We need a hose valve for the fire mains of small ships: an angle hydrant valve that bolts upright on the main and turns the water sideways into a 50 mm hose. Yards buy about 1,500 a year, and to win them we need a factory cost of 250 dollars. It carries seawater at up to 6 bar, gets tested at 10 bar, and sits in salt spray for years.

It has to fit what's already on board. Below is a flat-faced JIS 5K 50A flange: 130 mm across, 14 mm thick, four 15 mm holes on a 105 mm circle. The outlet's centre is 100 mm above that face, and its M64 x 2 male thread ends 100 mm from the valve's centreline. On that thread goes a JIS F7335 size 50 claw coupling, whose two halves are alike with two claws each. I don't have the claw dimensions yet, so we'll get a hose end to gauge against. With no hose on, the outlet must be closed off by something that can't get lost, goes on by hand in under half a turn and holds the test pressure. In the hose box there's 400 mm of height with the valve open, and 90 mm from the centreline to the bulkhead. Keep it under 14 kg so one fitter can lift it.

One person must be able to shut it against the full main with 200 N of hand pull, and it must survive a 250 N heave. Nobody should be able to slam it shut, because the mains are long. If it winds open, six turns is the most I'd accept, and it should stay where it's left. Don't choke the hose: nowhere tighter than a 45 mm pipe. If it starts to drip where the moving part comes out, the crew should be able to cure that with a spanner, with the valve still on the main.

## Design

I design for a little more than the brief asks: 6.9 bar in the main, 12 bar in the shell test, and 300 N of pull on whatever the hand holds. The main's push on a shut 55 mm seat is 0.69 MPa × 2,376 mm² = 1.64 kN. I allow twice that, 3.3 kN, to press metal faces tight.

**Shutting a long main gently**

A quarter-turn ball valve would be compact, but a jerk on its lever stops the column at once. At 3 m/s that gives about 1,025 × 1,200 × 3 = 3.7 MPa, three times my test pressure. A gate valve closes slowly but runs straight through, so it needs an elbow. The extra joint is two more 130 mm flanges, about 1.3 kg each in bronze, which takes a valve of nearly 12 kg past 14 kg before the elbow itself. So the body is the elbow: water rises through a horizontal seat, and a disc on a screwed stem shuts down onto it.

The bore is 50 mm. The disc lifts 20 mm, which leaves about 2,700 mm² between its lower edge and the seat, against 1,963 mm² in the bore. With 0.5 mm of end play, the stem travels 20.5 mm.

A Tr20 x 4 thread does that in 5.1 turns. A 3 mm lead would take 6.8 and miss the limit. Two starts, for an 8 mm lead, would halve the turns but raise the lead angle from 4 to 8 degrees, which greasy bronze may not hold. At 4 degrees the thread stays put down to a friction of about 0.07.

With a friction of 0.15, 3.3 kN needs 6.8 N·m in the thread and 2.3 N·m under the stem's foot. On the 130 mm handwheel that is 140 N, leaving 60 N for packing drag. At a friction of 0.2 it is 176 N, leaving 24 N, so both friction and drag must be measured. A 160 mm wheel would need only 114 N, but it would clear the bulkhead by 10 mm, which is too little for fingers on that side. The 130 mm wheel leaves them 25 mm, to be tried in gloves. A 100 mm wheel would need 182 N before any drag.

**Keeping seawater off the thread**

The drive thread could sit inside the bonnet, which is shorter, but then it runs in seawater and grit. The 400 mm of height lets me put it above the seal, in a yoke. The valve stands 331.5 mm high shut and 352 mm open.

The stem is phosphor bronze, with a 20 mm shank as large as its thread, so the gland and disc nut slide on over the top. It passes four rings of 6 mm braided packing in a 32 mm box. O-rings would drag less, but a worn one means dismantling. Here two gland nuts take up a drip, with 7 mm of thread left below them on the studs.

A 300 N heave is 19.5 N·m and drives the stem down with about 7.1 kN at a friction of 0.15, or 9.5 kN at 0.1. That is 38 to 51 MPa in its 15.4 mm neck. The torque puts about 56 MPa of shear in the 11.9 mm square inside the wheel. The thrust returns through two T-section legs, whose webs alone would see about 21 to 28 MPa in direct pull, and then through four M12 studs. With 6.6 kN of test pressure added, each stud carries 3.4 to 4.0 kN, or 41 to 48 MPa. The legs' bending and the studs' preload are not in these figures.

The bonnet's spigot squeezes a 2 mm rubber gasket to 1.6 mm, then a raised face lands on the body. The studs therefore pull against metal, and the yoke cannot rock on rubber.

The disc swivels on the stem's collar. Its 45 degree cone centres in the seat and stops turning while the stem finishes its turn, so the ground faces don't scrub. A nut traps the collar, and a bent bronze plate locks the nut. At full lift this nut meets the bonnet's nose and ends the travel.

**Metal and moulds**

Seawater rules out a painted iron body. The wet castings are phosphor bronze. Machining the body from a block would start with 130 × 165 × 151 mm, or 28 kg; at some 10 dollars a kilogram that spends the whole cost target before the first cut. Sand casting suits 1,500 a year. The body lies on its side, parted through both axes, with one core through its three mouths. Its three mouths are then turned, its flanges drilled and its seat ground.

The chamber wall is 6 mm. At 12 bar its hoop stress is only 1.2 × 53 / 6 = 10.6 MPa, so pouring and corrosion set the wall, not pressure. Between the outlet and the top flange only 5 to 6 mm of sand would remain, so I fill that corner with a saddle. It is a heavy place and needs chills.

The bonnet is parted in the plane of its yoke. The gland, disc, cap and both coupling halves are also sand-cast and turned. The stem and disc nut come from phosphor bronze bar, the set ring from cast bronze tube. The handwheel meets only spray, so it is painted cast iron, which saves over a kilogram of bronze. The flat gaskets are die-cut rubber and the face gaskets moulded. Studs, nuts, packing, wire rope, crimp sleeves and the bleed cock are bought. The cock and the wheel's nut, washer and split pin are 316 stainless: plated steel on bronze would be eaten first in salt spray.

**An outlet that closes by hand**

The coupling base screws onto the M64 x 2 outlet against a rubber washer, and a set screw stops it unscrewing. The blank cap carries a matching half as a loose ring, so the ring turns while the cap and its rubber stand still. Four hooks climb ramps that fall 3.5 mm, then rest on flat lands where pressure cannot unwind them. At 12 bar the cap pushes with about 3.4 kN, or 850 N a hook.

Flat face gaskets squeezed by a fifth would need at least 0.2 × 3.5 MPa × 864 mm² = 600 N. I use lips that bend back 1 mm each, for an estimated 150 N, still to be tested. Water enters behind them and presses them together. A wire rope ties the cap to a lug on the body.

Pressure left behind the cap could throw it at someone as it is twisted off. So a G1/8 bleed cock sits in the cap's end, which is 8 mm thick to hold its thread. The crew opens it by hand and waits until it stops running before turning the ring. It must be shut again before the cap goes back on, or the outlet leaks through it.

**Putting it together**

The stem's foot goes into the disc, followed by lock plate and disc nut, and the tabs are bent. The gland enters the bonnet through the yoke's window, because the stem closes that way later. The stem is screwed up through the yoke, and the cut packing is laid round it under the raised gland. This unit goes down over the body's studs and gasket. Handwheel, coupling base and cap follow, the cap with its bleed cock already in. After the pressure tests the tether is crimped.

**Check against the brief**

- Flange: diameter, holes and circle met. The 14 mm is the ship's flange; mine is 13.5 mm at the bolt seats and 15.1 mm at the parting, because the cast back has draft. The bolts then grip 27.5 mm of metal instead of 28, which their nuts take up.
- Outlet position and M64 x 2 thread: met.
- Hose coupling: to be tested. The claw sizes are my own and are sure to fit only this cap. The base must be gauged on a hose half before release.
- Closing the outlet: met for travel, about 105 degrees, and for the tether. Hand effort and sealing at 10 bar, bleed cock included, to be tested.
- Height 352 mm open, 65 mm to the bulkhead side: met. The 25 mm left for fingers is to be tried in gloves.
- Mass: estimated at 11.7 kg against my aim of 11 kg; within 14 kg, to be weighed.
- Pressure: stress is low in the chamber wall, 10.6 MPa at 12 bar. The claws' bending under 850 N a hook is still to be worked out; shell and seat to be tested.
- Hand pull: 140 N plus packing drag, or 176 N plus drag at a friction of 0.2, to be tested. The 250 N heave is not fully shown: direct stresses are low at 300 N, but the yoke's bending and the studs' preload must be added.
- Turns: met, 5.1, and it cannot be slammed. Staying put: met by the lead angle at rest, to be tested under vibration.
- Waterway: met, 50 mm bore and about 49 mm at the coupled lips.
- Drips: met, with the gland nuts.
- Years of salt spray: not shown. The iron hub sits on bronze and will rust first where its paint breaks, so it needs a sealed bore or a bronze wheel.
- Cost: not costed, so quotes must come before release. Sand castings, the iron wheel and bought fasteners serve it.

Some weak spots stay open. Brass can lose zinc in seawater, so the stem, disc nut and lock plate are phosphor bronze, which costs more. The stem then runs in a yoke of like metal and may bind or wear, so its thread is greased, and its friction must be tested. If it binds, the yoke needs a bush of another bronze. The studs, their nuts and the set screw are still brass: only spray and drips reach them, but they need inspection, and those that hold the bonnet must change to bronze. The set screw marks the outlet thread. Nothing stops the ring from being turned with the bleed cock still shut, so the cap's end must be stamped BLEED FIRST, which the model does not show yet. I must ask the buyer whether a stamp is enough; if not, the ring needs a catch that the opened cock frees. The wheel nut is tightened to 20 N·m and no more, because the hub bears on a narrow shoulder. The bonnet's stuffing-box boss is thick for the metal that feeds it, so a first casting should be cut open there.

Open points, all holding up release:

- The claws' fit on a hose half, and the quotes.
- The stem's friction, the packing's drag, and the room for a gloved hand at the wheel.
- The sums for yoke, studs and claws, the brass, the iron hub and the cap's stamp.

design.py (build123d, millimetres) builds the pieces and their assembly, and ends with product, the parts list, where each made piece names the folder of its shop programs. Its other words: bodies: what moves as one, the first standing still; joins: how the copies of a body hold; joints: a tree, each at 0 in the pose drawn; after: joints that move first; holds_by: the pair that keeps a setting, or hand, or load; flexible: thin and springy; stops: copies that meet at the end of a range; cables: drawn only; order: each copy with the way it comes from, and how far; show: about six seconds of the product at work; stands: false if it is held, hung or bolted down; mounted: what a wall, door or bench holds; set: formed after fitting; comes_out: pulls right out; bends: pressed aside as the other moves; in_place: wound, tied or threaded where it sits; yearly: how many are made in a year; spec: the ratings, loads, sizes and flows of such a product; turn: leaves its place by turning; lead: screwed in along its way. Part 1 of 2:

FILE: design.py
"""Bronze angle hydrant valve, DN50 class 5K (JIS F7334), with a capped claw coupling. It stands shut."""
import math

from build123d import *


DRAFT, FLANGE_DRAFT, ROUND, BLEND = 2, 1, 1.5, 2.5  # cast faces, edges and corners
EDGE, LEAD_IN, SPOT_H = 0.5, 1, 3  # turned edges; mouths that guide a piece in; room over a spot face
M12, M12_PITCH, M12_DRILL, M12_CLEAR = 12, 1.75, 10.2, 13.5
NUT_AF, NUT_H, WASHER_D, WASHER_T = 18, 10.8, 24, 2.5
BONNET_STUD_L, GLAND_STUD_L, STUD_DOME = 32, 45, 2
STUD_END, BONNET_STUD_THREAD, GLAND_STUD_THREAD = 12, 20, 30  # threaded lengths of GB/T 897 studs
FINE, RELIEF, RELIEF_UNDER, RELIEF_OVER = 1.5, 3, 2.4, 0.5  # fine pitch; a thread relief's width, and its diameter from the thread's
SQUEEZE = 0.2  # of the flat rubber gaskets
BONNET_GASKET_D, BONNET_GASKET_BORE, BONNET_GASKET_T = 83.5, 75, 2
OUTLET_GASKET_D, OUTLET_GASKET_BORE, OUTLET_GASKET_T = 61.5, 52, 3

# Body; z = 0 is the inlet face
FLANGE_D, FLANGE_T, FLANGE_EDGE = 130, 14, 2  # mates with a flat-faced JIS B2220 5K 50A flange
FLANGE_PCD, FLANGE_HOLE, FLANGE_SPOT, FLANGE_SPOT_Z = 105, 15, 24, 13.5
FOOT_D, WAIST_D, WAIST_Z, FLARE = 72, 67, 31, 14
CHAMBER_D, BULGE_R, NECK_D = 118, 37, 86
FOOT_BLEND, FLARE_BLEND, NECK_BLEND, OUTLET_BLEND = 5, 15, 10, 10
OUTLET_Z, OUTLET_L, OUTLET_D = 100, 100, 63
OUTLET_M, OUTLET_PITCH, OUTLET_TURNED, OUTLET_EDGE = 64, 2, 28, 1.5  # the M64 x 2 hose thread of JIS F7334
SADDLE_X, SADDLE_D, SADDLE_BLEND = -38, 46, 5
LUG_X, LUG_Z, LUG_T, EYE_X, EYE_Z, EYE_D = -64, 55, 6, -58, 60, 5
TOP_Z, TOP_T, JOINT_D, STUD_PCD = 151, 13, 125, 102
BORE, WALL, INLET_L, THROAT_D, RECESS_D, RECESS_H, STUD_TAP = 50, 6, 24, 70, 84, 5, 17
SEAT_Z, SEAT_D, SEAT_RIM_D, FLOOR_Z, UNDER_SEAT_Z = 78, 55, 64, 74, 65  # a raised 45 degree seat

# Bonnet; z = 0 is the underside of its flange
JOINT_GAP, BONNET_T, NUT_SPOT = 1, 15, 22
BONNET_Z = TOP_Z + JOINT_GAP
STOP_D = 119  # a raised face that lands on the body, metal to metal, out past the studs
SPIGOT_D, SPIGOT_H = RECESS_D - 0.1, JOINT_GAP + RECESS_H - (1 - SQUEEZE) * BONNET_GASKET_T
NOSE_D, NOSE_ROOT_D, NOSE_H, STEM_HOLE, BOX_D, BOX_FLOOR, GLAND_TAP, GLAND_DRILL = 40, 44, 18, 20.2, 32, -2, 16, 21
BOX_MOUTH_D, BOX_MOUTH_L = 33.8, 2.5  # the lead-in for the packing
BOX_TOP, BOX_BOSS_D, BOX_EAR_D, GLAND_SPAN = 26, 46, 24, 60
WINDOW_W, WINDOW_TOP, WINDOW_R, WEB_T, WEB_W = 60, 94.5, 12, 8, 22
RIB_X, RIB_LEAN, RIB_TOP, RIB_R, RIB_T, RIB_BLEND = 58, 6, 115, 30, 8, 3
BOSS_D, BOSS_TOP = 38, 125.5

# Gland and packing; z = 0 is the top of the gland
GLAND_Z, GLAND_T, GLAND_MID_D, GLAND_EAR_D, SLEEVE_D = 200, 8, 36, 23, BOX_D - 0.2
GLAND_L, GLAND_BORE, PACKINGS = 30, 20.4, 4
PACKING_T, PACKING_SET = 6, 5  # square braid, free and squeezed

# Disc, lock plate and disc nut; the disc's z = 0 is the top of the seat
DISC_D, DISC_FOOT_D, DISC_POINT, DISC_RIM = 58, 48, -7, 7
DISC_BOSS_D, DISC_TOP, POCKET_M, POCKET_Z, FLATS, FLATS_H, BEARING_D = 42, 26, 30, 6, 36, 10, 34
LOCK_T, LOCK_D, LOCK_HOLE, TAB_W, TAB_H, TAB_R = 1, 40, 30.5, 16, 6, 1
END_PLAY, DISC_NUT_BORE, LIFT = 0.5, 20.5, 20  # the disc floats on the stem and finds its seat

# Stem; z = 0 is its foot
STEM_Z, STEM_TURN = SEAT_Z + POCKET_Z, -54
STEM_D, LEAD, ROOT_D, NUT_MINOR, NUT_MAJOR, GROOVE_TIP, FLANK = 20, 4, 15.5, 16, 20.5, 1.4, 15  # Tr20 x 4, ISO 2904
COLLAR_D, COLLAR_H, DOME_H, DOME_FLAT, SHANK_TOP, THREAD_FROM = 26, 9, 1, 14, 118, 124
STEM_NECK_D, SQUARE_Z = 15.4, 207  # the drive thread runs up to the wheel's shoulder, so that the hub bears on its whole section
SQUARE, SQUARE_PLAY, SQUARE_L = 12, 0.1, 19.5
TIP_D, TIP_Z, STEM_L, PIN_Z, PIN_HOLE = 9, 242, 247.5, 243.5, 2
STEM_THREAD_Z = THREAD_FROM - LEAD  # where the groove starts
YOKE_THREAD_Z = STEM_Z + STEM_THREAD_Z + (9.5 - STEM_TURN / 360) * LEAD - BONNET_Z  # in step with the stem's ridge
NUT_SEAT_Z = SEAT_Z + DISC_TOP + LOCK_T
DISC_NUT_L = NUT_SEAT_Z - (STEM_Z + COLLAR_H + END_PLAY)
DISC_NUT_H = BONNET_Z - NOSE_H - LIFT - NUT_SEAT_Z  # it meets the bonnet's nose at full lift

# Handwheel; z = 0 is the middle of the rim
WHEEL_D, RIM_D, HUB_D, HUB_END_D, HUB_UP, HUB_DOWN, HUB_R = 130, 18.5, 37, 34, 11, 9.5, 3  # leaves 25 mm to the bulkhead for fingers
PANEL_FROM, PANEL_ARC, PANEL_DEPTH = 85, 75, 1.5  # two sunk panels on the rim
SPOKES, SPOKE_ROOT, SPOKE_END = 5, (16, 12), (13, 9)
WHEEL_Z = STEM_Z + SQUARE_Z + HUB_DOWN

# Claw coupling; z = 0 is the face of each half, whose sleeve lies toward +z
SLEEVE_OD, BASE_L, RING_L, SLEEVE_EDGE, FACE_X, FACE_GAP = 73, 37.5, 20, 1, -121.5, 2
BASE_TURN, RING_TURN = 32, 62  # the fins, above the horizontal
CLAW_L, CLAW_W, CLAW_HEEL, FIN_R, FIN_T, FIN_SAG, FIN_HOLLOW, CLAW_ROUND = 31, 13, 42, 55, 4, 7, 30, 1
LEDGE_D, LEDGE_T, LEDGE_CAST, LEDGE_END = 82, 7, 8.5, 19
LEDGE_LEAD, LEDGE_LEAD_ANGLE = 2.5, 38  # the ledge's tip is cut back, and lifts a sagging half to the centre
LAND_FROM, LAND_TO, RAMP_TO, RAMP_DROP, LAND_R = 27, 58, 124, 3.5, 6  # angles from the fin; the ramp drops further than both lips are bent
HOOK_CAST, HOOK_D, SLOT_D, HOOK_Z = 33, 74, 84.5, -FACE_GAP - LEDGE_T  # the hooks centre on the other sleeve; the slots clear its cast ledges
CLAW_FRONT = -(FACE_GAP + CLAW_L) / 2
SEAL_D, SEAL_SEAT, SEAL_RIM_D, SEAL_RIM_H = 60, 4, 62, 2
LIP_D, LIP_T, LIP_LAND, LIP_BEND, LIP_ROOT_D, LIP_ROOT_R = 51, 1.5, 0.5, 1, 55, 0.75  # coupled, each lip is bent back by LIP_BEND, with about 150 N
SHOULDER_Z = -FACE_X - OUTLET_L - (1 - SQUEEZE) * OUTLET_GASKET_T
BASE_MINOR, BASE_RELIEF_Z, BASE_RELIEF = 61.85, SHOULDER_Z + 2, 4  # the thread's core runs on as a pocket for the outlet gasket
SET_SCREW_Z, SET_SCREW_M, SET_SCREW_L = 27.5, 6, 4  # the sleeve's wall takes no longer one; it bears on the outlet, outside the gasket
HEAD_D, HEAD_L, CAP_D, CAP_STEP, CAP_M, HOLLOW_D, HOLLOW_L = 66, 7, 58, 11, 52, 44, 13
SWIVEL_PLAY, SWIVEL_CLEAR = 0.4, 1  # the ring runs on the cap's head alone
SET_RING_D, SPANNER_HOLE, SPANNER_PCD, SPANNER_DEPTH = 64, 3, 58, 4
CAP_L, KNOB_D, KNOB_END, KNOB_R, GROOVE_D, GROOVE_Z, GROOVE_W = 21, 15, 32, 3.5, 11, 23, 3.5
BLEED_X, BLEED_D, BLEED_PITCH, BLEED_L = 16, 9.73, 0.907, CAP_L - HOLLOW_L  # a G1/8 bleed cock through the cap's end, beside the knob
BLEED_AF, BLEED_HEX_H, BLEED_GRIP_D, BLEED_GRIP_L = 13, 6, 12, 14  # its grip stands out past the knob, for fingers
CAP_X = FACE_X - FACE_GAP
WIRE_D, CRIMP_L, CRIMP_WALL, CRIMP_DENT, CRIMP_Z = 1.2, 7, 0.7, 0.3, 86

# Turned outlines, as (diameter, z)
TIP_FROM = SQUARE_Z + SQUARE_L
INLET_RIM = [(0, 0), (FLANGE_D - 2 * EDGE, 0), (FLANGE_D, EDGE), (FLANGE_D, FLANGE_T - FLANGE_EDGE), (FLANGE_D - 2 * FLANGE_EDGE - 3, FLANGE_T + 1.5)]
TOP_RIM = [(0, TOP_Z), (JOINT_D - 2 * EDGE, TOP_Z), (JOINT_D, TOP_Z - EDGE), (JOINT_D, TOP_Z - TOP_T), (JOINT_D - 2.4, TOP_Z - TOP_T - 1.2)]
BONNET_RIM = [(0, -NOSE_H), (NOSE_D, -NOSE_H), (NOSE_ROOT_D, -SPIGOT_H), (SPIGOT_D - 2 * EDGE, -SPIGOT_H), (SPIGOT_D, EDGE - SPIGOT_H), (SPIGOT_D, -JOINT_GAP),
              (STOP_D, -JOINT_GAP), (STOP_D, 0), (JOINT_D - 2 * EDGE, 0), (JOINT_D, EDGE), (JOINT_D, BONNET_T), (JOINT_D - 2.4, BONNET_T + 1.2)]
RECESS = [(RECESS_D + 2 * LEAD_IN, TOP_Z), (RECESS_D, TOP_Z - LEAD_IN), (RECESS_D, TOP_Z - RECESS_H)]
SEAT_CONE = [(SEAT_D, SEAT_Z), (BORE, SEAT_Z - (SEAT_D - BORE) / 2)]
BOX_WALL = [(BOX_MOUTH_D, BOX_TOP + 1), (BOX_D, BOX_TOP + 1 - BOX_MOUTH_L), (BOX_D, BOX_FLOOR)]
STEM_FOOT = [(DOME_FLAT, 0), (COLLAR_D, DOME_H), (COLLAR_D, COLLAR_H), (STEM_D, COLLAR_H), (STEM_D, SHANK_TOP - 2)]
STEM_RELIEF = [(STEM_NECK_D, SHANK_TOP), (STEM_NECK_D, THREAD_FROM), (STEM_D, THREAD_FROM + 2)]
STEM_TOP = [(STEM_D, SQUARE_Z - EDGE), (STEM_D - 2 * EDGE, SQUARE_Z), (STEM_NECK_D, SQUARE_Z), (STEM_NECK_D, TIP_FROM)]
TIP_RELIEF = [(M12 - RELIEF_UNDER, TIP_FROM), (M12 - RELIEF_UNDER, TIP_FROM + RELIEF), (M12, TIP_FROM + RELIEF + 1)]
STEM_TIP = [(M12, TIP_Z - 1), (TIP_D, TIP_Z), (TIP_D, STEM_L - 0.3), (TIP_D - 0.6, STEM_L)]
DISC_FACE = [(DOME_FLAT, DISC_POINT), (DISC_FOOT_D, (DISC_FOOT_D - SEAT_D) / 2), (DISC_D, (DISC_D - SEAT_D) / 2)]
DISC_BACK = [(DISC_D, DISC_RIM - EDGE), (DISC_D - 2 * EDGE, DISC_RIM), (DISC_BOSS_D, DISC_RIM), (DISC_BOSS_D, DISC_TOP - 2), (BEARING_D, DISC_TOP)]
NUT_THREAD = [(POCKET_M - 2, -DISC_NUT_L), (POCKET_M, 1 - DISC_NUT_L), (POCKET_M, -RELIEF), (POCKET_M - RELIEF_UNDER, -RELIEF), (POCKET_M - RELIEF_UNDER, 0)]
NUT_HEAD = [(BEARING_D, 0), (DISC_BOSS_D, 2), (DISC_BOSS_D, DISC_NUT_H - 2), (BEARING_D, DISC_NUT_H)]
HOOK_BORE = [(HOOK_D + 2 * LEAD_IN, CLAW_FRONT), (HOOK_D, CLAW_FRONT + LEAD_IN)]
SEAL_GROOVE = [(SEAL_D, 0), (SEAL_D, SEAL_SEAT - SEAL_RIM_H), (SEAL_RIM_D, SEAL_SEAT - SEAL_RIM_H), (SEAL_RIM_D, SEAL_SEAT)]
CAP_HEAD = [(HEAD_D - 2 * EDGE, 0), (HEAD_D, EDGE), (HEAD_D, HEAD_L), (CAP_D, HEAD_L), (CAP_D, CAP_STEP)]
CAP_THREAD = [(CAP_M - RELIEF_UNDER, CAP_STEP), (CAP_M - RELIEF_UNDER, CAP_STEP + RELIEF),
              (CAP_M, CAP_STEP + RELIEF), (CAP_M, CAP_L - 1), (CAP_M - 2, CAP_L)]
RING_BORE = [(HEAD_D + SWIVEL_PLAY, 0), (HEAD_D + SWIVEL_PLAY, HEAD_L), (CAP_D + SWIVEL_CLEAR, HEAD_L), (CAP_D + SWIVEL_CLEAR, CAP_STEP - SWIVEL_PLAY),
             (SET_RING_D + SWIVEL_CLEAR, CAP_STEP - SWIVEL_PLAY), (SET_RING_D + SWIVEL_CLEAR, RING_L)]

# Places
OUTLET = Location(Plane((0, 0, OUTLET_Z), x_dir=(0, 0, -1), z_dir=(-1, 0, 0)))
FLANGE_BOLTS = [Rot(0, 0, a) * Pos(FLANGE_PCD / 2, 0) for a in range(45, 360, 90)]
STUDS = [Rot(0, 0, a) * Pos(STUD_PCD / 2, 0) for a in range(45, 360, 90)]
GLAND_STUDS = [Pos(0, y) for y in (-GLAND_SPAN / 2, GLAND_SPAN / 2)]
SPANNER_HOLES = [Pos(x, 0) for x in (-SPANNER_PCD / 2, SPANNER_PCD / 2)]
TAB_X = FLATS / 2 + 0.1 - TAB_R  # where the lock plate's bends begin
UP, DOWN = (Align.CENTER, Align.CENTER, Align.MIN), (Align.CENTER, Align.CENTER, Align.MAX)


def tan(degrees):
    return math.tan(math.radians(degrees))


def near(shapes, *point):
    return shapes.sort_by_distance(point)[0]


def turned(*corners):
    """A solid about z, from the corners (diameter, z) of its section."""
    with BuildPart() as solid:
        with BuildSketch(Plane.XZ):
            Polygon(*[(d / 2, z) for d, z in corners], align=None)
        revolve(axis=Axis.Z)
    return solid.part


def turned_off(outline):
    """What the lathe takes off a flange; outline runs from the axis over the face and round the rim."""
    (_, face), (_, back) = outline[0], outline[-1]
    beyond = face + math.copysign(FLANGE_T, face - back)
    return turned(*outline, (2 * FLANGE_D, back), (2 * FLANGE_D, beyond), (0, beyond))


def ring(outer, inner, height):
    return turned((inner, 0), (outer, 0), (outer, height), (inner, height))


def cast_disc(d, bottom, top):
    """A disc about z whose faces have draft from the parting y = 0; bottom and top hold at its thinnest."""
    rise = d / 2 * tan(FLANGE_DRAFT)
    with BuildPart() as disc:
        with BuildSketch(Plane.YZ):
            Polygon((-d, bottom + rise), (0, bottom - rise), (d, bottom + rise), (d, top - rise), (0, top + rise), (-d, top - rise), align=None)
        extrude(amount=d, both=True)
        Cylinder(d / 2, 4 * TOP_Z, mode=Mode.INTERSECT)
    return disc.part


def oval(mid_d, ear_d):
    """The outline of a gland flange, with its ears along y."""
    lean = math.asin((mid_d - ear_d) / GLAND_SPAN)
    (x0, y0), (x1, y1) = [(d / 2 * math.cos(lean), y + d / 2 * math.sin(lean)) for d, y in ((mid_d, 0), (ear_d, GLAND_SPAN / 2))]
    with BuildSketch() as outline:
        Circle(mid_d / 2)
        with Locations(*GLAND_STUDS):
            Circle(ear_d / 2)
        Polygon((x0, -y0), (x0, y0), (x1, y1), (-x1, y1), (-x0, y0), (-x0, -y0), (-x1, -y1), (x1, -y1), align=None)
    return outline.sketch


def thread_groove(root_d, open_d, z, turns):
    """The turns of a trapezoidal groove that starts on +x at z."""
    wide = GROOVE_TIP / 2 + abs(open_d - root_d) / 2 * tan(FLANK)
    with BuildPart() as turn:
        with BuildSketch(Plane.XZ):
            Polygon((root_d / 2, -GROOVE_TIP / 2), (open_d / 2, -wide), (open_d / 2, wide), (root_d / 2, GROOVE_TIP / 2), align=None)
        with BuildLine():
            Helix(LEAD, LEAD, STEM_D / 2)
        sweep(is_frenet=True)
    return [Pos(0, 0, z + k * LEAD) * turn.part for k in range(turns)]


def body_outside(stock=0):
    """The outside of the body as cast: neck, chamber, outlet, tether lug and both flanges."""
    with BuildPart() as body:
        with BuildSketch(Plane.XZ) as side:
            flare_r = WAIST_D / 2 + (OUTLET_Z - WAIST_Z) * tan(FLARE)
            Polygon((0, 0), (FLANGE_PCD / 2, 0), (FLANGE_PCD / 2, FLANGE_T - 1), (FOOT_D / 2, FLANGE_T + 0.5), (WAIST_D / 2, WAIST_Z), (flare_r, OUTLET_Z),
                    (NECK_D / 2, OUTLET_Z), (NECK_D / 2, TOP_Z), (0, TOP_Z), align=None)
            with Locations((CHAMBER_D / 2 - BULGE_R, OUTLET_Z)):
                Circle(BULGE_R)
            split(bisect_by=Plane.YZ)
            fillet([v for v in side.vertices() if v.X > 1 and INLET_L < v.Y < OUTLET_Z - 1], FLARE_BLEND)
            fillet(near(side.vertices(), FOOT_D / 2, FLANGE_T), FOOT_BLEND)
            fillet([v for v in side.vertices() if v.X > 1 and OUTLET_Z + 1 < v.Y < TOP_Z], NECK_BLEND)
        revolve(axis=Axis.Z)
        with Locations(OUTLET):
            Cylinder(OUTLET_D / 2, OUTLET_L, align=UP)
        fillet(body.edges(Select.NEW), OUTLET_BLEND)
        with Locations((SADDLE_X, 0, OUTLET_Z)):  # fills the corner between outlet and top flange
            Cylinder(SADDLE_D / 2, TOP_Z - OUTLET_Z, align=UP)
        fillet(body.edges(Select.NEW).filter_by_position(Axis.Z, OUTLET_Z, TOP_Z - 1), SADDLE_BLEND)
        with BuildSketch(Plane.XZ) as side:
            with Locations((LUG_X, LUG_Z)):
                Rectangle(-LUG_X, OUTLET_Z - LUG_Z, align=(Align.MIN, Align.MIN))
            fillet(near(side.vertices(), LUG_X, LUG_Z), EYE_D)
        lug = extrude(amount=LUG_T / 2, both=True, taper=DRAFT, mode=Mode.PRIVATE)
        add(lug.fillet(ROUND, [e for e in lug.edges() if abs(e.center().Y) > LUG_T / 3]))
        fillet(body.edges(Select.NEW), BLEND)
        add(cast_disc(FLANGE_D + 2 * stock, -stock, FLANGE_T))
        add(cast_disc(JOINT_D + 2 * stock, TOP_Z - TOP_T, TOP_Z + stock))
        with BuildSketch(Plane.XZ):  # the blend under the top flange
            with Locations((NECK_D / 2, TOP_Z - TOP_T)):
                Polygon((-1, 0), (BLEND, 0), (BLEND, -BLEND), (-1, -BLEND - 1), align=None)
            with Locations((NECK_D / 2 + BLEND, TOP_Z - TOP_T - BLEND - 0.3)):
                Circle(BLEND, mode=Mode.SUBTRACT)
        revolve(axis=Axis.Z)
    return body.part


def body_passage():  # the way of the water: inlet, seat bore, chamber, throat and outlet
    with BuildPart() as passage:
        with BuildSketch(Plane.XZ) as side:
            with Locations((CHAMBER_D / 2 - BULGE_R, OUTLET_Z)):
                Circle(BULGE_R - WALL)
            Polygon((0, FLOOR_Z), (CHAMBER_D, FLOOR_Z), (CHAMBER_D, TOP_Z), (0, TOP_Z), align=None, mode=Mode.INTERSECT)
            Polygon((0, FLOOR_Z), (SEAT_RIM_D / 2 + 2, FLOOR_Z), (SEAT_RIM_D / 2, SEAT_Z), (0, SEAT_Z), align=None, mode=Mode.SUBTRACT)
            flare_r = BORE / 2 + (UNDER_SEAT_Z - INLET_L) * tan(FLARE)
            Polygon((0, 0), (BORE / 2, 0), (BORE / 2, INLET_L), (flare_r, UNDER_SEAT_Z), (BORE / 2, UNDER_SEAT_Z + 1), (BORE / 2, OUTLET_Z),
                    (THROAT_D / 2, OUTLET_Z), (THROAT_D / 2, TOP_Z), (0, TOP_Z), align=None)
            fillet(near(side.vertices(), flare_r, UNDER_SEAT_Z), 2 * BLEND)
            fillet([v for v in side.vertices() if abs(v.Y - FLOOR_Z) < 0.01], BLEND)
        revolve(axis=Axis.Z)
        with Locations(OUTLET * Pos(0, 0, OUTLET_L)):
            Cylinder(BORE / 2, OUTLET_L - THROAT_D / 2 - 1, align=DOWN)
    return passage.part

def make_body():
    with BuildPart() as body:
        add(body_outside())
        for rim in (INLET_RIM, TOP_RIM):
            add(turned_off(rim), mode=Mode.SUBTRACT)
        with Locations(OUTLET * Pos(0, 0, OUTLET_L)):
            Cylinder(OUTLET_M / 2, OUTLET_TURNED, align=DOWN)
        chamfer(near(body.edges(), -OUTLET_L, 0, OUTLET_Z + OUTLET_M), OUTLET_EDGE)
        add(body_passage(), mode=Mode.SUBTRACT)
        for bore in (RECESS, SEAT_CONE):
            add(turned((0, bore[0][1]), *bore, (0, bore[-1][1])), mode=Mode.SUBTRACT)
        with Locations((0, 0, TOP_Z)), Locations(*STUDS):
            Cylinder(M12 / 2, STUD_TAP, align=DOWN, mode=Mode.SUBTRACT)
        with Locations((0, 0, FLANGE_SPOT_Z)), Locations(*FLANGE_BOLTS):
            Cylinder(FLANGE_HOLE / 2, FLANGE_T, align=DOWN, mode=Mode.SUBTRACT)
            Cylinder(FLANGE_SPOT / 2, SPOT_H, align=UP, mode=Mode.SUBTRACT)
        with Locations((EYE_X, 0, EYE_Z)):
            Cylinder(EYE_D / 2, 2 * LUG_T, rotation=(90, 0, 0), mode=Mode.SUBTRACT)
    return body.part


def arch(half_width, lean, top, radius, thick):
    """A round-shouldered plate across the bonnet, with draft and rounded edges."""
    with BuildPart() as plate:
        with BuildSketch(Plane.XZ) as side:
            foot, head = half_width + BONNET_T * tan(lean), half_width - (top - BONNET_T) * tan(lean)
            Polygon((-foot, 0), (foot, 0), (head, top), (-head, top), align=None)
            fillet(side.vertices().group_by(Axis.Y)[-1], radius)
        extrude(amount=thick / 2, both=True, taper=DRAFT)
        fillet([e for e in plate.edges() if abs(e.center().Y) > thick / 3 and e.center().Z > 1], ROUND)
    return plate.part

def yoke():
    """Two T-section legs that carry the threaded boss."""
    with BuildPart() as yoke:
        add(arch(WINDOW_W / 2 + WEB_T, 0, WINDOW_TOP + WEB_T, WINDOW_R + WEB_T, WEB_W))
        add(arch(RIB_X, RIB_LEAN, RIB_TOP, RIB_R, RIB_T))
        fillet(yoke.edges(Select.NEW).filter_by_position(Axis.Z, 1, RIB_TOP), RIB_BLEND)
        with Locations((0, 0, BOSS_TOP)):
            Cylinder(BOSS_D / 2, BOSS_TOP - BOX_TOP, align=DOWN)
        fillet(yoke.edges(Select.NEW).filter_by_position(Axis.Z, BOX_TOP + 1, BOSS_TOP), BLEND)
        with BuildSketch(Plane.XZ):
            RectangleRounded(WINDOW_W, 2 * WINDOW_TOP, WINDOW_R)
        extrude(amount=BOSS_D, both=True, taper=-DRAFT, mode=Mode.SUBTRACT)
        split(bisect_by=Plane.XY.offset(BONNET_T / 2))
    return yoke.part


def bonnet_outside(stock=0):
    """The outside of the bonnet as cast: flange, the boss of the stuffing box, yoke, spigot and nose."""
    with BuildPart() as boss:
        extrude(oval(BOX_BOSS_D, BOX_EAR_D), 2 * BOX_TOP)
        add(cast_disc(GLAND_SPAN + BOX_EAR_D + 2, 1, BOX_TOP - 0.5), mode=Mode.INTERSECT)
        split(bisect_by=Plane.XZ)
        fillet([e for e in boss.edges() if e.center().Z > BOX_TOP - 1 and e.center().Y < -1], ROUND)
    with BuildPart() as bonnet:
        add(cast_disc(JOINT_D + 2 * stock, -JOINT_GAP - stock, BONNET_T))
        add([boss.part, yoke()])
        split(bisect_by=Plane.XZ)
        feet = bonnet.edges().filter_by_position(Axis.Z, BONNET_T, BONNET_T + 2)
        fillet([e for e in feet if e.center().Y < -0.01 and e.center().length < JOINT_D / 2], BLEND)
        mirror(about=Plane.XZ)
        add(cast_disc(SPIGOT_D + 2 * stock, -SPIGOT_H - stock, 1))
        add(cast_disc(NOSE_ROOT_D + 2 * stock, -NOSE_H - stock, 1))
    return bonnet.part


def make_bonnet():
    with BuildPart() as bonnet:
        add(bonnet_outside())
        add(turned_off(BONNET_RIM), mode=Mode.SUBTRACT)
        add(turned((0, -NOSE_H), (STEM_HOLE, -NOSE_H), (STEM_HOLE, BOX_FLOOR), *BOX_WALL[::-1], (0, BOX_TOP + 1)), mode=Mode.SUBTRACT)
        with Locations((0, 0, BONNET_T)), Locations(*STUDS):
            Cylinder(M12_CLEAR / 2, BONNET_T + JOINT_GAP, align=DOWN, mode=Mode.SUBTRACT)
            Cylinder(NUT_SPOT / 2, SPOT_H, align=UP, mode=Mode.SUBTRACT)
        with Locations((0, 0, BOX_TOP)), Locations(*GLAND_STUDS):
            Cylinder(M12 / 2, GLAND_TAP, align=DOWN, mode=Mode.SUBTRACT)
            Cylinder(M12_DRILL / 2, GLAND_DRILL, align=DOWN, mode=Mode.SUBTRACT)
        with Locations((0, 0, BOSS_TOP)):
            Cylinder(NUT_MINOR / 2, BOSS_TOP - WINDOW_TOP + 1, align=DOWN, mode=Mode.SUBTRACT)
        for turn in thread_groove(NUT_MAJOR, NUT_MINOR - 0.4, YOKE_THREAD_Z, 10):
            add(turn, mode=Mode.SUBTRACT)
    return bonnet.part


def make_gland():
    with BuildPart() as gland:
        with BuildSketch(Plane.XY.offset(-GLAND_T)):
            add(oval(GLAND_MID_D, GLAND_EAR_D))
        extrude(amount=GLAND_T, taper=DRAFT)
        Cylinder(SLEEVE_D / 2, GLAND_L, align=DOWN)
        chamfer(gland.edges().sort_by(Axis.Z)[0], EDGE)
        Hole(GLAND_BORE / 2)
        with Locations(*GLAND_STUDS):
            Hole(M12_CLEAR / 2)
    return gland.part


def make_stem():
    with BuildPart() as stem:
        add(turned((0, 0), *STEM_FOOT, *STEM_RELIEF, *STEM_TOP, *TIP_RELIEF, *STEM_TIP, (0, STEM_L)))
        for turn in thread_groove(ROOT_D, STEM_D + 0.4, STEM_THREAD_Z, (SQUARE_Z - THREAD_FROM) // LEAD + 3):
            add(turn, mode=Mode.SUBTRACT)
        with BuildSketch(Plane.XY.offset(SQUARE_Z)):
            Circle(STEM_D / 2)
            Rectangle(SQUARE - SQUARE_PLAY, SQUARE - SQUARE_PLAY, mode=Mode.SUBTRACT)
        extrude(amount=SQUARE_L, mode=Mode.SUBTRACT)
        with Locations((0, 0, PIN_Z)):
            Cylinder(PIN_HOLE / 2, STEM_D, rotation=(0, 90, 0), mode=Mode.SUBTRACT)
    return stem.part


def make_disc():
    with BuildPart() as disc:
        add(turned((0, DISC_POINT), *DISC_FACE, *DISC_BACK, (0, DISC_TOP)))
        with Locations((0, 0, POCKET_Z)):
            Cylinder(POCKET_M / 2, DISC_TOP, align=UP, mode=Mode.SUBTRACT)
            Cylinder((POCKET_M + RELIEF_OVER) / 2, RELIEF, align=UP, mode=Mode.SUBTRACT)
        with Locations((0, 0, DISC_TOP)), GridLocations(FLATS + FLATS_H, 0, 2, 1):
            Box(FLATS_H, DISC_D, FLATS_H, align=DOWN, mode=Mode.SUBTRACT)
    return disc.part


def make_disc_nut():  # z = 0 is its bearing face
    with BuildPart() as nut:
        add(turned((DISC_NUT_BORE, -DISC_NUT_L), *NUT_THREAD, *NUT_HEAD, (DISC_NUT_BORE, DISC_NUT_H)))
        with BuildSketch():
            RegularPolygon(FLATS / 2, 6, major_radius=False)
        extrude(amount=FLATS, both=True, mode=Mode.INTERSECT)
    return nut.part


def make_lock_plate():  # one tab hangs on a flat of the disc, the other is bent up against the nut
    with BuildPart() as tab:
        with BuildSketch(Plane.XZ):
            with Locations((TAB_X, LOCK_T + TAB_R)):
                Circle(TAB_R + LOCK_T)
                Circle(TAB_R, mode=Mode.SUBTRACT)
                Rectangle(TAB_H, TAB_H, align=(Align.MIN, Align.MAX), mode=Mode.INTERSECT)
            with Locations((TAB_X + TAB_R, LOCK_T + TAB_R)):
                Rectangle(LOCK_T, TAB_H - TAB_R, align=(Align.MIN, Align.MIN))
        extrude(amount=TAB_W / 2, both=True)
    with BuildPart() as plate:
        with BuildSketch():
            Circle(LOCK_D / 2)
            Rectangle(2 * TAB_X, LOCK_D, mode=Mode.INTERSECT)
            Circle(LOCK_HOLE / 2, mode=Mode.SUBTRACT)
        extrude(amount=LOCK_T)
        with Locations(Pos(), Pos(0, 0, LOCK_T) * Rot(0, 180, 0)):
            add(tab.part)
    return plate.part


def wheel_casting():
    """Rim with two sunk panels, barrel-shaped hub and oval spokes."""
    with BuildPart() as panel:
        with BuildSketch(Plane.XZ), Locations((WHEEL_D / 2, RIM_D / 2 - PANEL_DEPTH)):
            Rectangle(RIM_D, RIM_D, align=(Align.MAX, Align.MIN))
        revolve(axis=Axis.Z, revolution_arc=PANEL_ARC)
    with BuildPart() as spoke:
        for x, (width, height) in ((HUB_D / 2.5, SPOKE_ROOT), ((WHEEL_D - RIM_D) / 2, SPOKE_END)):
            with BuildSketch(Plane.YZ.offset(x)):
                Ellipse(width / 2, height / 2)
        loft()
    with BuildPart() as wheel:
        with BuildSketch(Plane.XZ.rotated((0, 0, 180 / SPOKES))) as side:
            with BuildLine():
                Polyline((HUB_END_D / 2, HUB_UP), (0, HUB_UP), (0, -HUB_DOWN), (HUB_END_D / 2, -HUB_DOWN))
                ThreePointArc((HUB_END_D / 2, -HUB_DOWN), (HUB_D / 2, 0), (HUB_END_D / 2, HUB_UP))
            make_face()
            fillet([v for v in side.vertices() if v.X > 1], HUB_R)
            with Locations(((WHEEL_D - RIM_D) / 2, 0)):
                Circle(RIM_D / 2)
        revolve(axis=Axis.Z)
        with PolarLocations(0, SPOKES):
            add(spoke.part)
        fillet(wheel.edges(Select.NEW), BLEND)
        with PolarLocations(0, 2, PANEL_FROM):
            add(panel.part, mode=Mode.SUBTRACT)
    return wheel.part


def make_handwheel():
    with BuildPart() as wheel:
        add(wheel_casting())
        Box(SQUARE, SQUARE, 2 * RIM_D, mode=Mode.SUBTRACT)
    return wheel.part


def claw():
    """A finned claw on +x as cast, with its hook toward +y and its foot on the sleeve."""
    front, back = CLAW_FRONT, CLAW_FRONT + CLAW_L
    with BuildPart() as claw:
        with BuildSketch(Plane.XY.offset(front)) as section:
            with BuildLine():
                tip, heel = (FIN_R, FIN_T / 2), (CLAW_HEEL, CLAW_W)
                Polyline(heel, (HOOK_CAST + CLAW_W * tan(DRAFT), CLAW_W), (HOOK_CAST, 0), (HOOK_CAST + FIN_T * tan(DRAFT), -FIN_T / 2), (FIN_R, -FIN_T / 2), tip)
                RadiusArc(tip, heel, FIN_HOLLOW)
            make_face()
        extrude(amount=CLAW_L)
        with BuildSketch():
            Circle(LEDGE_D / 2)
            Polygon((HOOK_CAST, 0), (HOOK_CAST, -CLAW_W), (FIN_R, -CLAW_W), (FIN_R, 0), align=None, mode=Mode.INTERSECT)
        extrude(amount=back)
        with BuildSketch(Plane.XZ):
            with BuildLine():
                Polyline((FIN_R - FIN_SAG, front), (0, front), (0, back), (FIN_R - FIN_SAG, back))
                ThreePointArc((FIN_R - FIN_SAG, back), (FIN_R, -FACE_GAP / 2), (FIN_R - FIN_SAG, front))
            make_face()
        extrude(amount=CLAW_W + 1, both=True, taper=DRAFT, mode=Mode.INTERSECT)
        fillet([e for e in claw.edges() if math.hypot(e.center().X, e.center().Y) > CLAW_HEEL + 0.5 and e.center().Y ** 2 > 0.01], CLAW_ROUND)
    return claw.part


def ledge_outline():
    """The ledge runs from the claw on +x round through -y, and ends in a lead-in."""
    tip = -math.sqrt((LEDGE_D / 2 - LEDGE_LEAD) ** 2 - LEDGE_END**2)
    with BuildSketch() as outline:
        Circle(LEDGE_D / 2)
        Circle(SLEEVE_OD / 2 - 1, mode=Mode.SUBTRACT)
        Polygon((-LEDGE_END - 1, 0), (-LEDGE_END, tip), (FIN_R, tip - (FIN_R + LEDGE_END) * tan(LEDGE_LEAD_ANGLE)), (FIN_R, 0), align=None, mode=Mode.INTERSECT)
    return outline.sketch


def ledge():
    """The ledge with the ramp that draws the other half's hook on, and the land where that rests."""
    reach = SLEEVE_OD / 2 + LAND_R - 0.05
    with BuildPart() as ledge:
        extrude(Rot(0, 0, RAMP_TO) * ledge_outline(), LEDGE_CAST)
        with BuildSketch(Plane.XZ), Locations((reach, LEDGE_T - RAMP_DROP)):
            Rectangle(3 * LAND_R, LEDGE_CAST, align=(Align.CENTER, Align.MIN))
        with BuildLine():
            Helix(RAMP_DROP * 360 / (RAMP_TO - LAND_TO), RAMP_DROP, reach)
        sweep(is_frenet=True, mode=Mode.SUBTRACT)
        with Locations((0, 0, LEDGE_T)):
            Cylinder(LEDGE_D, LEDGE_CAST, RAMP_TO - LAND_FROM, align=None, mode=Mode.SUBTRACT)
        with Locations(Rot(0, 0, RAMP_TO - LAND_FROM) * Pos(reach, 0, LEDGE_T)):
            Cylinder(LAND_R, LEDGE_CAST, align=UP, mode=Mode.SUBTRACT)
    return Rot(0, 0, -RAMP_TO) * ledge.part


def coupling_half(length):
    """A solid sleeve with two claws and two ledges; the hooks are bored, and slotted for the other half's ledges."""
    with BuildPart() as half:
        Cylinder(SLEEVE_OD / 2, length, align=UP)
        chamfer(half.edges().sort_by(Axis.Z)[-1], SLEEVE_EDGE)
        for feature in (claw(), ledge()):
            with PolarLocations(0, 2):
                add(feature)
        add(turned((0, 0), (SLOT_D, 0), (SLOT_D, HOOK_Z), (HOOK_D, HOOK_Z), *HOOK_BORE[::-1], (0, CLAW_FRONT)), mode=Mode.SUBTRACT)
    return half.part


def make_coupling_base():
    with BuildPart() as base:
        add(coupling_half(BASE_L))
        add(turned((0, 0), *SEAL_GROOVE, (BORE, SEAL_SEAT), (BORE, SHOULDER_Z), (BASE_MINOR, SHOULDER_Z), (BASE_MINOR, BASE_RELIEF_Z),
                   (OUTLET_M, BASE_RELIEF_Z), (OUTLET_M, BASE_L - EDGE), (OUTLET_M + 2 * EDGE, BASE_L), (0, BASE_L)), mode=Mode.SUBTRACT)
        with Locations((0, 0, BASE_RELIEF_Z)):
            Cylinder((OUTLET_M + RELIEF_OVER) / 2, BASE_RELIEF, align=UP, mode=Mode.SUBTRACT)
        with Locations(Plane.YZ * Pos(0, SET_SCREW_Z)):
            Cylinder(SET_SCREW_M / 2, SLEEVE_OD, align=UP, mode=Mode.SUBTRACT)
    return base.part


def make_coupling_ring():
    with BuildPart() as coupling:
        add(coupling_half(RING_L))
        add(turned((0, 0), *RING_BORE, (0, RING_L)), mode=Mode.SUBTRACT)
    return coupling.part


def cap_hollow():  # left as cast
    with BuildPart() as hollow:
        with BuildSketch(Plane.XY.offset(-SEAL_SEAT)):
            Circle(HOLLOW_D / 2)
        extrude(amount=HOLLOW_L + SEAL_SEAT, taper=2 * DRAFT)
        fillet(hollow.edges().sort_by(Axis.Z)[-1], 2 * BLEND)
    return hollow.part


def make_cap():
    with BuildPart() as cap:
        add(turned((0, SEAL_SEAT), *SEAL_GROOVE[::-1], *CAP_HEAD, *CAP_THREAD, (0, CAP_L)))
        add(cap_hollow(), mode=Mode.SUBTRACT)
        with Locations((0, 0, CAP_L)):
            Cylinder(KNOB_D / 2, KNOB_END - CAP_L, align=UP)
        fillet(cap.edges().sort_by(Axis.Z)[-1], KNOB_R)
        with Locations((0, 0, GROOVE_Z)):
            add(ring(2 * KNOB_D, GROOVE_D, GROOVE_W), mode=Mode.SUBTRACT)
        with Locations((BLEED_X, 0, CAP_L)):  # on through the hollow's rounded corner
            Cylinder(BLEED_D / 2, BLEED_L + 2 * BLEND, align=DOWN, mode=Mode.SUBTRACT)
    return cap.part

def make_set_ring():  # z = 0 bears on the cap's step
    height = CAP_L - CAP_STEP
    with BuildPart() as set_ring:
        add(ring(SET_RING_D, CAP_M, height))
        chamfer(near(set_ring.edges(), -SET_RING_D, 0, height), EDGE)
        with Locations((0, 0, height)), Locations(*SPANNER_HOLES):
            Hole(SPANNER_HOLE / 2, SPANNER_DEPTH)
    return set_ring.part


def make_face_gasket():  # its rim lies in the groove; the lip bends into the hollow behind it, where the water presses it on
    heel, tip, back = -FACE_GAP / 2, -FACE_GAP / 2 - LIP_BEND, SEAL_SEAT - LIP_T
    with BuildPart() as gasket:
        with BuildSketch(Plane.XZ):
            with BuildLine():
                corners = [(LIP_D, tip + LIP_T), (LIP_D, tip), (LIP_D + 2 * LIP_LAND, tip), (SEAL_D, heel), *SEAL_GROOVE[1:],
                           (BORE, SEAL_SEAT), (BORE, back), (LIP_ROOT_D - 2 * LIP_ROOT_R, back)]
                outside = Polyline(*[(d / 2, z) for d, z in corners])
                root = JernArc(outside @ 1, (1, 0), LIP_ROOT_R, -135)
                Line(root @ 1, outside @ 0)
            make_face()
        revolve(axis=Axis.Z)
    return gasket.part


def make_bonnet_gasket():  # the recess backs it, and the bonnet's raised face sets its squeeze
    return ring(BONNET_GASKET_D, BONNET_GASKET_BORE, BONNET_GASKET_T)


def make_outlet_gasket():  # a soft washer that drops through the base's thread into its pocket
    return ring(OUTLET_GASKET_D, OUTLET_GASKET_BORE, OUTLET_GASKET_T)


def make_packing():  # as squeezed by the gland
    return ring(BOX_D, STEM_D, PACKING_SET)


def make_stud(length):  # z = 0 is the face that it stands in
    with BuildPart() as stud:
        with BuildSketch(Plane.XZ):
            with BuildLine():
                Polyline((0, length), (0, -STUD_END), (M12 / 2 - 1, -STUD_END), (M12 / 2, 1 - STUD_END), (M12 / 2, length - STUD_DOME))
                TangentArc((0, length), (M12 / 2, length - STUD_DOME), tangent=(1, 0))
            make_face()
        revolve(axis=Axis.Z)
    return stud.part


def make_nut():
    with BuildPart() as nut:
        cone = 2 * tan(30)
        add(turned((M12, 0), (NUT_AF, 0), (NUT_AF + 4, cone), (NUT_AF + 4, NUT_H - cone), (NUT_AF, NUT_H), (M12, NUT_H)))
        with BuildSketch():
            RegularPolygon(NUT_AF / 2 + 0.001, 6, major_radius=False)
        extrude(amount=NUT_H, mode=Mode.INTERSECT)
    return nut.part


def make_set_screw():
    with BuildPart() as screw:
        Cylinder(SET_SCREW_M / 2, SET_SCREW_L, align=DOWN)
        chamfer(screw.edges().sort_by(Axis.Z)[0], 0.6)
        with BuildSketch():
            RegularPolygon(SET_SCREW_M / 4, 6, major_radius=False)
        extrude(amount=-SET_SCREW_L / 2, mode=Mode.SUBTRACT)
    return screw.part

def make_bleed_cock():  # shut; z = 0 is the face that it seals on
    with BuildPart() as cock:
        Cylinder(BLEED_D / 2, BLEED_L, align=DOWN)
        with BuildSketch():
            RegularPolygon(BLEED_AF / 2, 6, major_radius=False)
        extrude(amount=BLEED_HEX_H)
        with Locations((0, 0, BLEED_HEX_H)):
            Cylinder(BLEED_GRIP_D / 2, BLEED_GRIP_L, align=UP)
    return cock.part


def make_split_pin():  # half-round wire, with the eye on +x and both legs bent alike round the stem's tip
    wire, out = PIN_HOLE - 0.25, TIP_D / 2
    with BuildPart() as pin:
        with BuildLine() as path:
            leg = Line((-out, 0.02), (out, 0.02))
            foot = JernArc(leg @ 1, (1, 0), wire, 45)
            JernArc(foot @ 1, foot % 1, (foot @ 1).Y / math.sin(math.radians(45)), -135)
            bend = JernArc(leg @ 0, (-1, 0), wire, -100)
            Line(bend @ 1, bend @ 1 + (bend % 1) * 4)
        with BuildSketch(Plane.YZ):
            Circle(wire / 2)
            split(bisect_by=Plane.YZ.offset(0.02))
        sweep(path=path.line)
        mirror(about=Plane.XZ)
    return pin.part


def make_crimp_sleeve():  # on two wires that run along z
    with BuildPart() as sleeve:
        with BuildSketch():
            SlotCenterToCenter(WIRE_D, WIRE_D + 2 * CRIMP_WALL)
            SlotCenterToCenter(WIRE_D, WIRE_D, mode=Mode.SUBTRACT)
        extrude(amount=CRIMP_L / 2, both=True)
        with GridLocations(0, WIRE_D + 2 * (CRIMP_WALL - CRIMP_DENT) + CRIMP_L / 2, 1, 2):  # the marks of the pliers
            Cylinder(CRIMP_L / 4, CRIMP_L, rotation=(0, 90, 0), mode=Mode.SUBTRACT)
    return sleeve.part


STEM = Pos(0, 0, STEM_Z) * Rot(0, 0, STEM_TURN)
BASE = Pos(FACE_X, 0, OUTLET_Z) * Rot(-BASE_TURN, 0, 0) * Location(Plane((0, 0, 0), x_dir=(0, -1, 0), z_dir=(1, 0, 0)))
CAP = Pos(CAP_X, 0, OUTLET_Z) * Rot(-RING_TURN, 0, 0) * Location(Plane((0, 0, 0), x_dir=(0, -1, 0), z_dir=(-1, 0, 0)))
KNOB_X = CAP_X - GROOVE_Z - GROOVE_W / 2
CRIMPS = [Pos(KNOB_X, 0, CRIMP_Z) * Rot(0, 0, 90), Pos(-70, 0, 52) * Rot(0, 75, 0)]

if __name__ == "__main__":
    nut, face_gasket, packing, crimp_sleeve = make_nut(), make_face_gasket(), make_packing(), make_crimp_sleeve()
    bonnet_stud, gland_stud = make_stud(BONNET_STUD_L), make_stud(GLAND_STUD_L)
    assembly = Compound(children=[
        Pos() * make_body(),  # Body-1
        Pos(0, 0, BONNET_Z) * make_bonnet(),  # Bonnet-1
        Pos(0, 0, TOP_Z - RECESS_H) * make_bonnet_gasket(),  # Bonnet gasket-1
        *[Pos(0, 0, TOP_Z) * place * bonnet_stud for place in STUDS],  # Bonnet stud
        *[Pos(0, 0, BONNET_Z + BONNET_T) * Pos(place.position) * Rot(0, 0, 10) * nut for place in STUDS],  # Bonnet nut
        *[Pos(0, 0, BONNET_Z + BOX_FLOOR + k * PACKING_SET) * packing for k in range(PACKINGS)],  # Packing ring
        Pos(0, 0, GLAND_Z) * make_gland(),  # Gland-1
        *[Pos(0, 0, BONNET_Z + BOX_TOP) * place * gland_stud for place in GLAND_STUDS],  # Gland stud
        *[Pos(0, 0, GLAND_Z) * place * Rot(0, 0, 45) * nut for place in GLAND_STUDS],  # Gland nut
        STEM * make_stem(),  # Stem-1
        Pos(0, 0, SEAT_Z) * make_disc(),  # Disc-1
        Pos(0, 0, SEAT_Z + DISC_TOP) * make_lock_plate(),  # Lock plate-1
        Pos(0, 0, NUT_SEAT_Z) * Rot(0, 0, 30) * make_disc_nut(),  # Disc nut-1
        Pos(0, 0, WHEEL_Z) * Rot(0, 0, STEM_TURN) * make_handwheel(),  # Handwheel-1
        Pos(0, 0, WHEEL_Z + HUB_UP) * ring(WASHER_D, M12 + 1, WASHER_T),  # Washer-1
        Pos(0, 0, WHEEL_Z + HUB_UP + WASHER_T) * Rot(0, 0, 10) * nut,  # Wheel nut-1
        STEM * Pos(0, 0, PIN_Z) * make_split_pin(),  # Split pin-1
        BASE * make_coupling_base(),  # Coupling base-1
        BASE * Pos(0, 0, SHOULDER_Z) * make_outlet_gasket(),  # Outlet gasket-1
        BASE * Pos(OUTLET_M / 2 + SET_SCREW_L, 0, SET_SCREW_Z) * Rot(0, 90, 0) * make_set_screw(),  # Set screw-1
        *[place * face_gasket for place in (BASE, CAP)],  # Face gasket
        CAP * make_coupling_ring(),  # Coupling ring-1
        CAP * make_cap(),  # Cap-1
        CAP * Pos(0, 0, CAP_STEP) * make_set_ring(),  # Set ring-1
        CAP * Pos(BLEED_X, 0, CAP_L) * make_bleed_cock(),  # Bleed cock-1
        *[place * crimp_sleeve for place in CRIMPS],  # Crimp sleeve
    ])


def copies(name, count):
    return [f"{name}-{k + 1}" for k in range(count)]


def thread(male, d, pitch, start, end):
    return {"male": male, "d": d, "pitch": pitch, "from": start, "to": end}


def stud(length, nut_end):
    ends = [thread(True, M12, M12_PITCH, [0, 0, a], [0, 0, b]) for a, b in ((-STUD_END, 0), (length - nut_end, length))]
    return {"bought": f"stud GB/T 897 M12 x {length}, brass", "material": "brass", "finish": "brass", "threads": ends}


def wire(body, *points):
    """Points of the tether, each heading from the one before to the one after."""
    ways = [Vector(b) - Vector(a) for a, b in zip((points[0], *points), (*points[1:], points[-1]))]
    return [(body, point, tuple(way.normalized())) for point, way in zip(points, ways)]


BRONZE = "phosphor bronze"
STAINLESS = "stainless steel 316"  # A4: nobler than the bronze that it touches in salt spray
RUBBER = "rubber NBR"  # 60 Shore A
BRAID = "fabric"  # braided graphite yarn
LOOP_R = (GROOVE_D + WIRE_D) / 2
HALF_LOOP = [*[(WIRE_D / 2, CRIMP_Z + k * CRIMP_L / 2) for k in (-1, 0, 1)], (LOOP_R, OUTLET_Z)]
OPEN, UNCAPPED = 360 * LIFT / LEAD, 35
TIGHT, UNLOCKED, BACK = -3.5, 102, 108.5  # the ring's hooks at the next claw's foot, in the gaps, and against the claws behind

product = {
    "name": "Angle hydrant valve DN50",
    "yearly": 1500,
    "pieces": {
        "Body": {"folder": "body", "material": BRONZE, "finish": "bronze",
                 "threads": [thread(True, OUTLET_M, OUTLET_PITCH, [-OUTLET_L, 0, OUTLET_Z], [OUTLET_TURNED - OUTLET_L, 0, OUTLET_Z])]},
        "Bonnet": {"folder": "bonnet", "material": BRONZE, "finish": "bronze"},
        "Gland": {"folder": "gland", "material": BRONZE, "finish": "bronze"},
        "Stem": {"folder": "stem", "material": BRONZE, "finish": "bronze"},
        "Disc": {"folder": "disc", "material": BRONZE, "finish": "bronze", "threads": [thread(False, POCKET_M, FINE, [0, 0, POCKET_Z + RELIEF], [0, 0, DISC_TOP])]},
        "Disc nut": {"folder": "disc_nut", "material": BRONZE, "finish": "bronze", "threads": [thread(True, POCKET_M, FINE, [0, 0, -DISC_NUT_L], [0, 0, -RELIEF])]},
        "Lock plate": {"folder": "lock_plate", "material": BRONZE, "finish": "bronze", "set": True},
        "Handwheel": {"folder": "handwheel", "material": "cast iron", "finish": "black paint"},
        "Coupling base": {"folder": "coupling_base", "material": BRONZE, "finish": "bronze",
                          "threads": [thread(False, OUTLET_M, OUTLET_PITCH, [0, 0, BASE_RELIEF_Z + BASE_RELIEF], [0, 0, BASE_L])]},
        "Coupling ring": {"folder": "coupling_ring", "material": BRONZE, "finish": "bronze"},
        "Cap": {"folder": "cap", "material": BRONZE, "finish": "bronze", "threads": [thread(True, CAP_M, FINE, [0, 0, CAP_STEP + RELIEF], [0, 0, CAP_L])]},
        "Set ring": {"folder": "set_ring", "material": BRONZE, "finish": "bronze", "threads": [thread(False, CAP_M, FINE, [0, 0, 0], [0, 0, CAP_L - CAP_STEP])]},
        "Face gasket": {"folder": "face_gasket", "material": RUBBER, "finish": "black rubber"},
        "Bonnet gasket": {"folder": "bonnet_gasket", "material": RUBBER, "finish": "black rubber"},
        "Outlet gasket": {"folder": "outlet_gasket", "material": RUBBER, "finish": "black rubber"},
        "Packing ring": {"bought": f"braided gland packing, {PACKING_T} mm square, cut to a ring", "material": BRAID, "finish": "dark grey plastic", "grams": 4},
        "Bonnet stud": stud(BONNET_STUD_L, BONNET_STUD_THREAD),
        "Gland stud": stud(GLAND_STUD_L, GLAND_STUD_THREAD),
        "Bonnet nut": {"bought": "ISO4032 M12", "material": "brass", "finish": "brass"},
        "Gland nut": {"bought": "ISO4032 M12", "material": "brass", "finish": "brass"},
        "Wheel nut": {"bought": "ISO4032 M12", "material": STAINLESS, "finish": "stainless steel"},
        "Washer": {"bought": "ISO7089 M12", "material": STAINLESS, "finish": "stainless steel"},
        "Split pin": {"bought": "opened split pin ISO1234 2 x 16, in 9 mm pin, stainless A4", "material": STAINLESS, "finish": "stainless steel", "grams": 0.4,
                      "flexible": True},  # soft wire, bent open after fitting
        "Set screw": {"bought": f"ISO4026 M{SET_SCREW_M}x{SET_SCREW_L}", "material": "brass", "finish": "brass"},
        "Bleed cock": {"bought": "bleed cock G1/8, PN 16, hand-turned captive spindle, soft seal under the hexagon, stainless 316", "material": STAINLESS,
                       "finish": "stainless steel", "grams": 20, "threads": [thread(True, BLEED_D, BLEED_PITCH, [0, 0, -BLEED_L], [0, 0, 0])]},
        "Crimp sleeve": {"bought": "oval crimp sleeve for 1.2 mm wire rope", "material": STAINLESS, "finish": "stainless steel", "grams": 0.4},
    },
    "bodies": {
        "valve": ["Body-1"],
        "stem": ["Stem-1", "Handwheel-1", "Washer-1", "Wheel nut-1", "Split pin-1"],
        "disc": ["Disc-1", "Lock plate-1", "Disc nut-1"],
        "cap": ["Cap-1", "Set ring-1", "Bleed cock-1", "Face gasket-2", "Crimp sleeve-1"],
        "ring": ["Coupling ring-1"],
    },
    "joins": [["Set ring-1", "Cap-1", "glue"]],  # screwed home on thread-locking compound
    "joints": [
        # The stem first takes up its end play in the disc, an eighth of a turn more than this range
        {"name": "open", "type": "screw", "on": "valve", "moves": "stem", "at": [0, 0, BONNET_Z + BOSS_TOP], "axis": [0, 0, 1], "pitch": LEAD, "range": [0, OPEN]},
        {"name": "swivel", "type": "hinge", "on": "stem", "moves": "disc", "at": [0, 0, STEM_Z], "axis": [0, 0, 1]},
        {"name": "uncap", "type": "slide", "on": "valve", "moves": "cap", "at": [CAP_X, 0, OUTLET_Z], "axis": [-1, 0, 0], "range": [0, UNCAPPED],
         "comes_out": True, "after": {"twist": UNLOCKED}},
        {"name": "twist", "type": "hinge", "on": "cap", "moves": "ring", "at": [CAP_X, 0, OUTLET_Z], "axis": [-1, 0, 0], "range": [TIGHT, BACK],
         "holds_by": ["Coupling ring-1", "Coupling base-1"]},
    ],
    "stops": [
        {"joint": "open", "at": 0, "between": ["Disc-1", "Body-1"]},
        {"joint": "open", "at": OPEN, "between": ["Disc nut-1", "Bonnet-1"]},
        *[{"joint": "twist", "at": end, "between": ["Coupling ring-1", "Coupling base-1"]} for end in (TIGHT, BACK)],
    ],
    "bends": [["Face gasket-1", "Face gasket-2"]],  # the lips bend each other back as the cap is drawn on
    # The tether: stainless wire rope, looped round the knob and through the lug; each loop is shut by a crimped sleeve
    "cables": [{"d": WIRE_D, "finish": "stainless steel", "through": [
        *wire("cap", (KNOB_X + 1.5, 1, 68), *[(KNOB_X, y, z) for y, z in HALF_LOOP], (KNOB_X, 0, OUTLET_Z + LOOP_R),
              *[(KNOB_X, -y, z) for y, z in HALF_LOOP[::-1]], (KNOB_X + 3, -1, 69)),
        *wire("valve", (-129, 0, 53), (-100, 0, 46.5), (-74, 0, 51.5), (-66, 0, 53.5), (EYE_X - 2, -5, EYE_Z - 2), (EYE_X, 0, EYE_Z), (-53, 11, 58), (-38, 30, 50),
              (-27, 38, 41), (-33, 28, 38.5), (-49, 13, 47), (-66, 0, 52.5), (-74, 0, 50.5), (-105, -2, 43)),
    ]}],
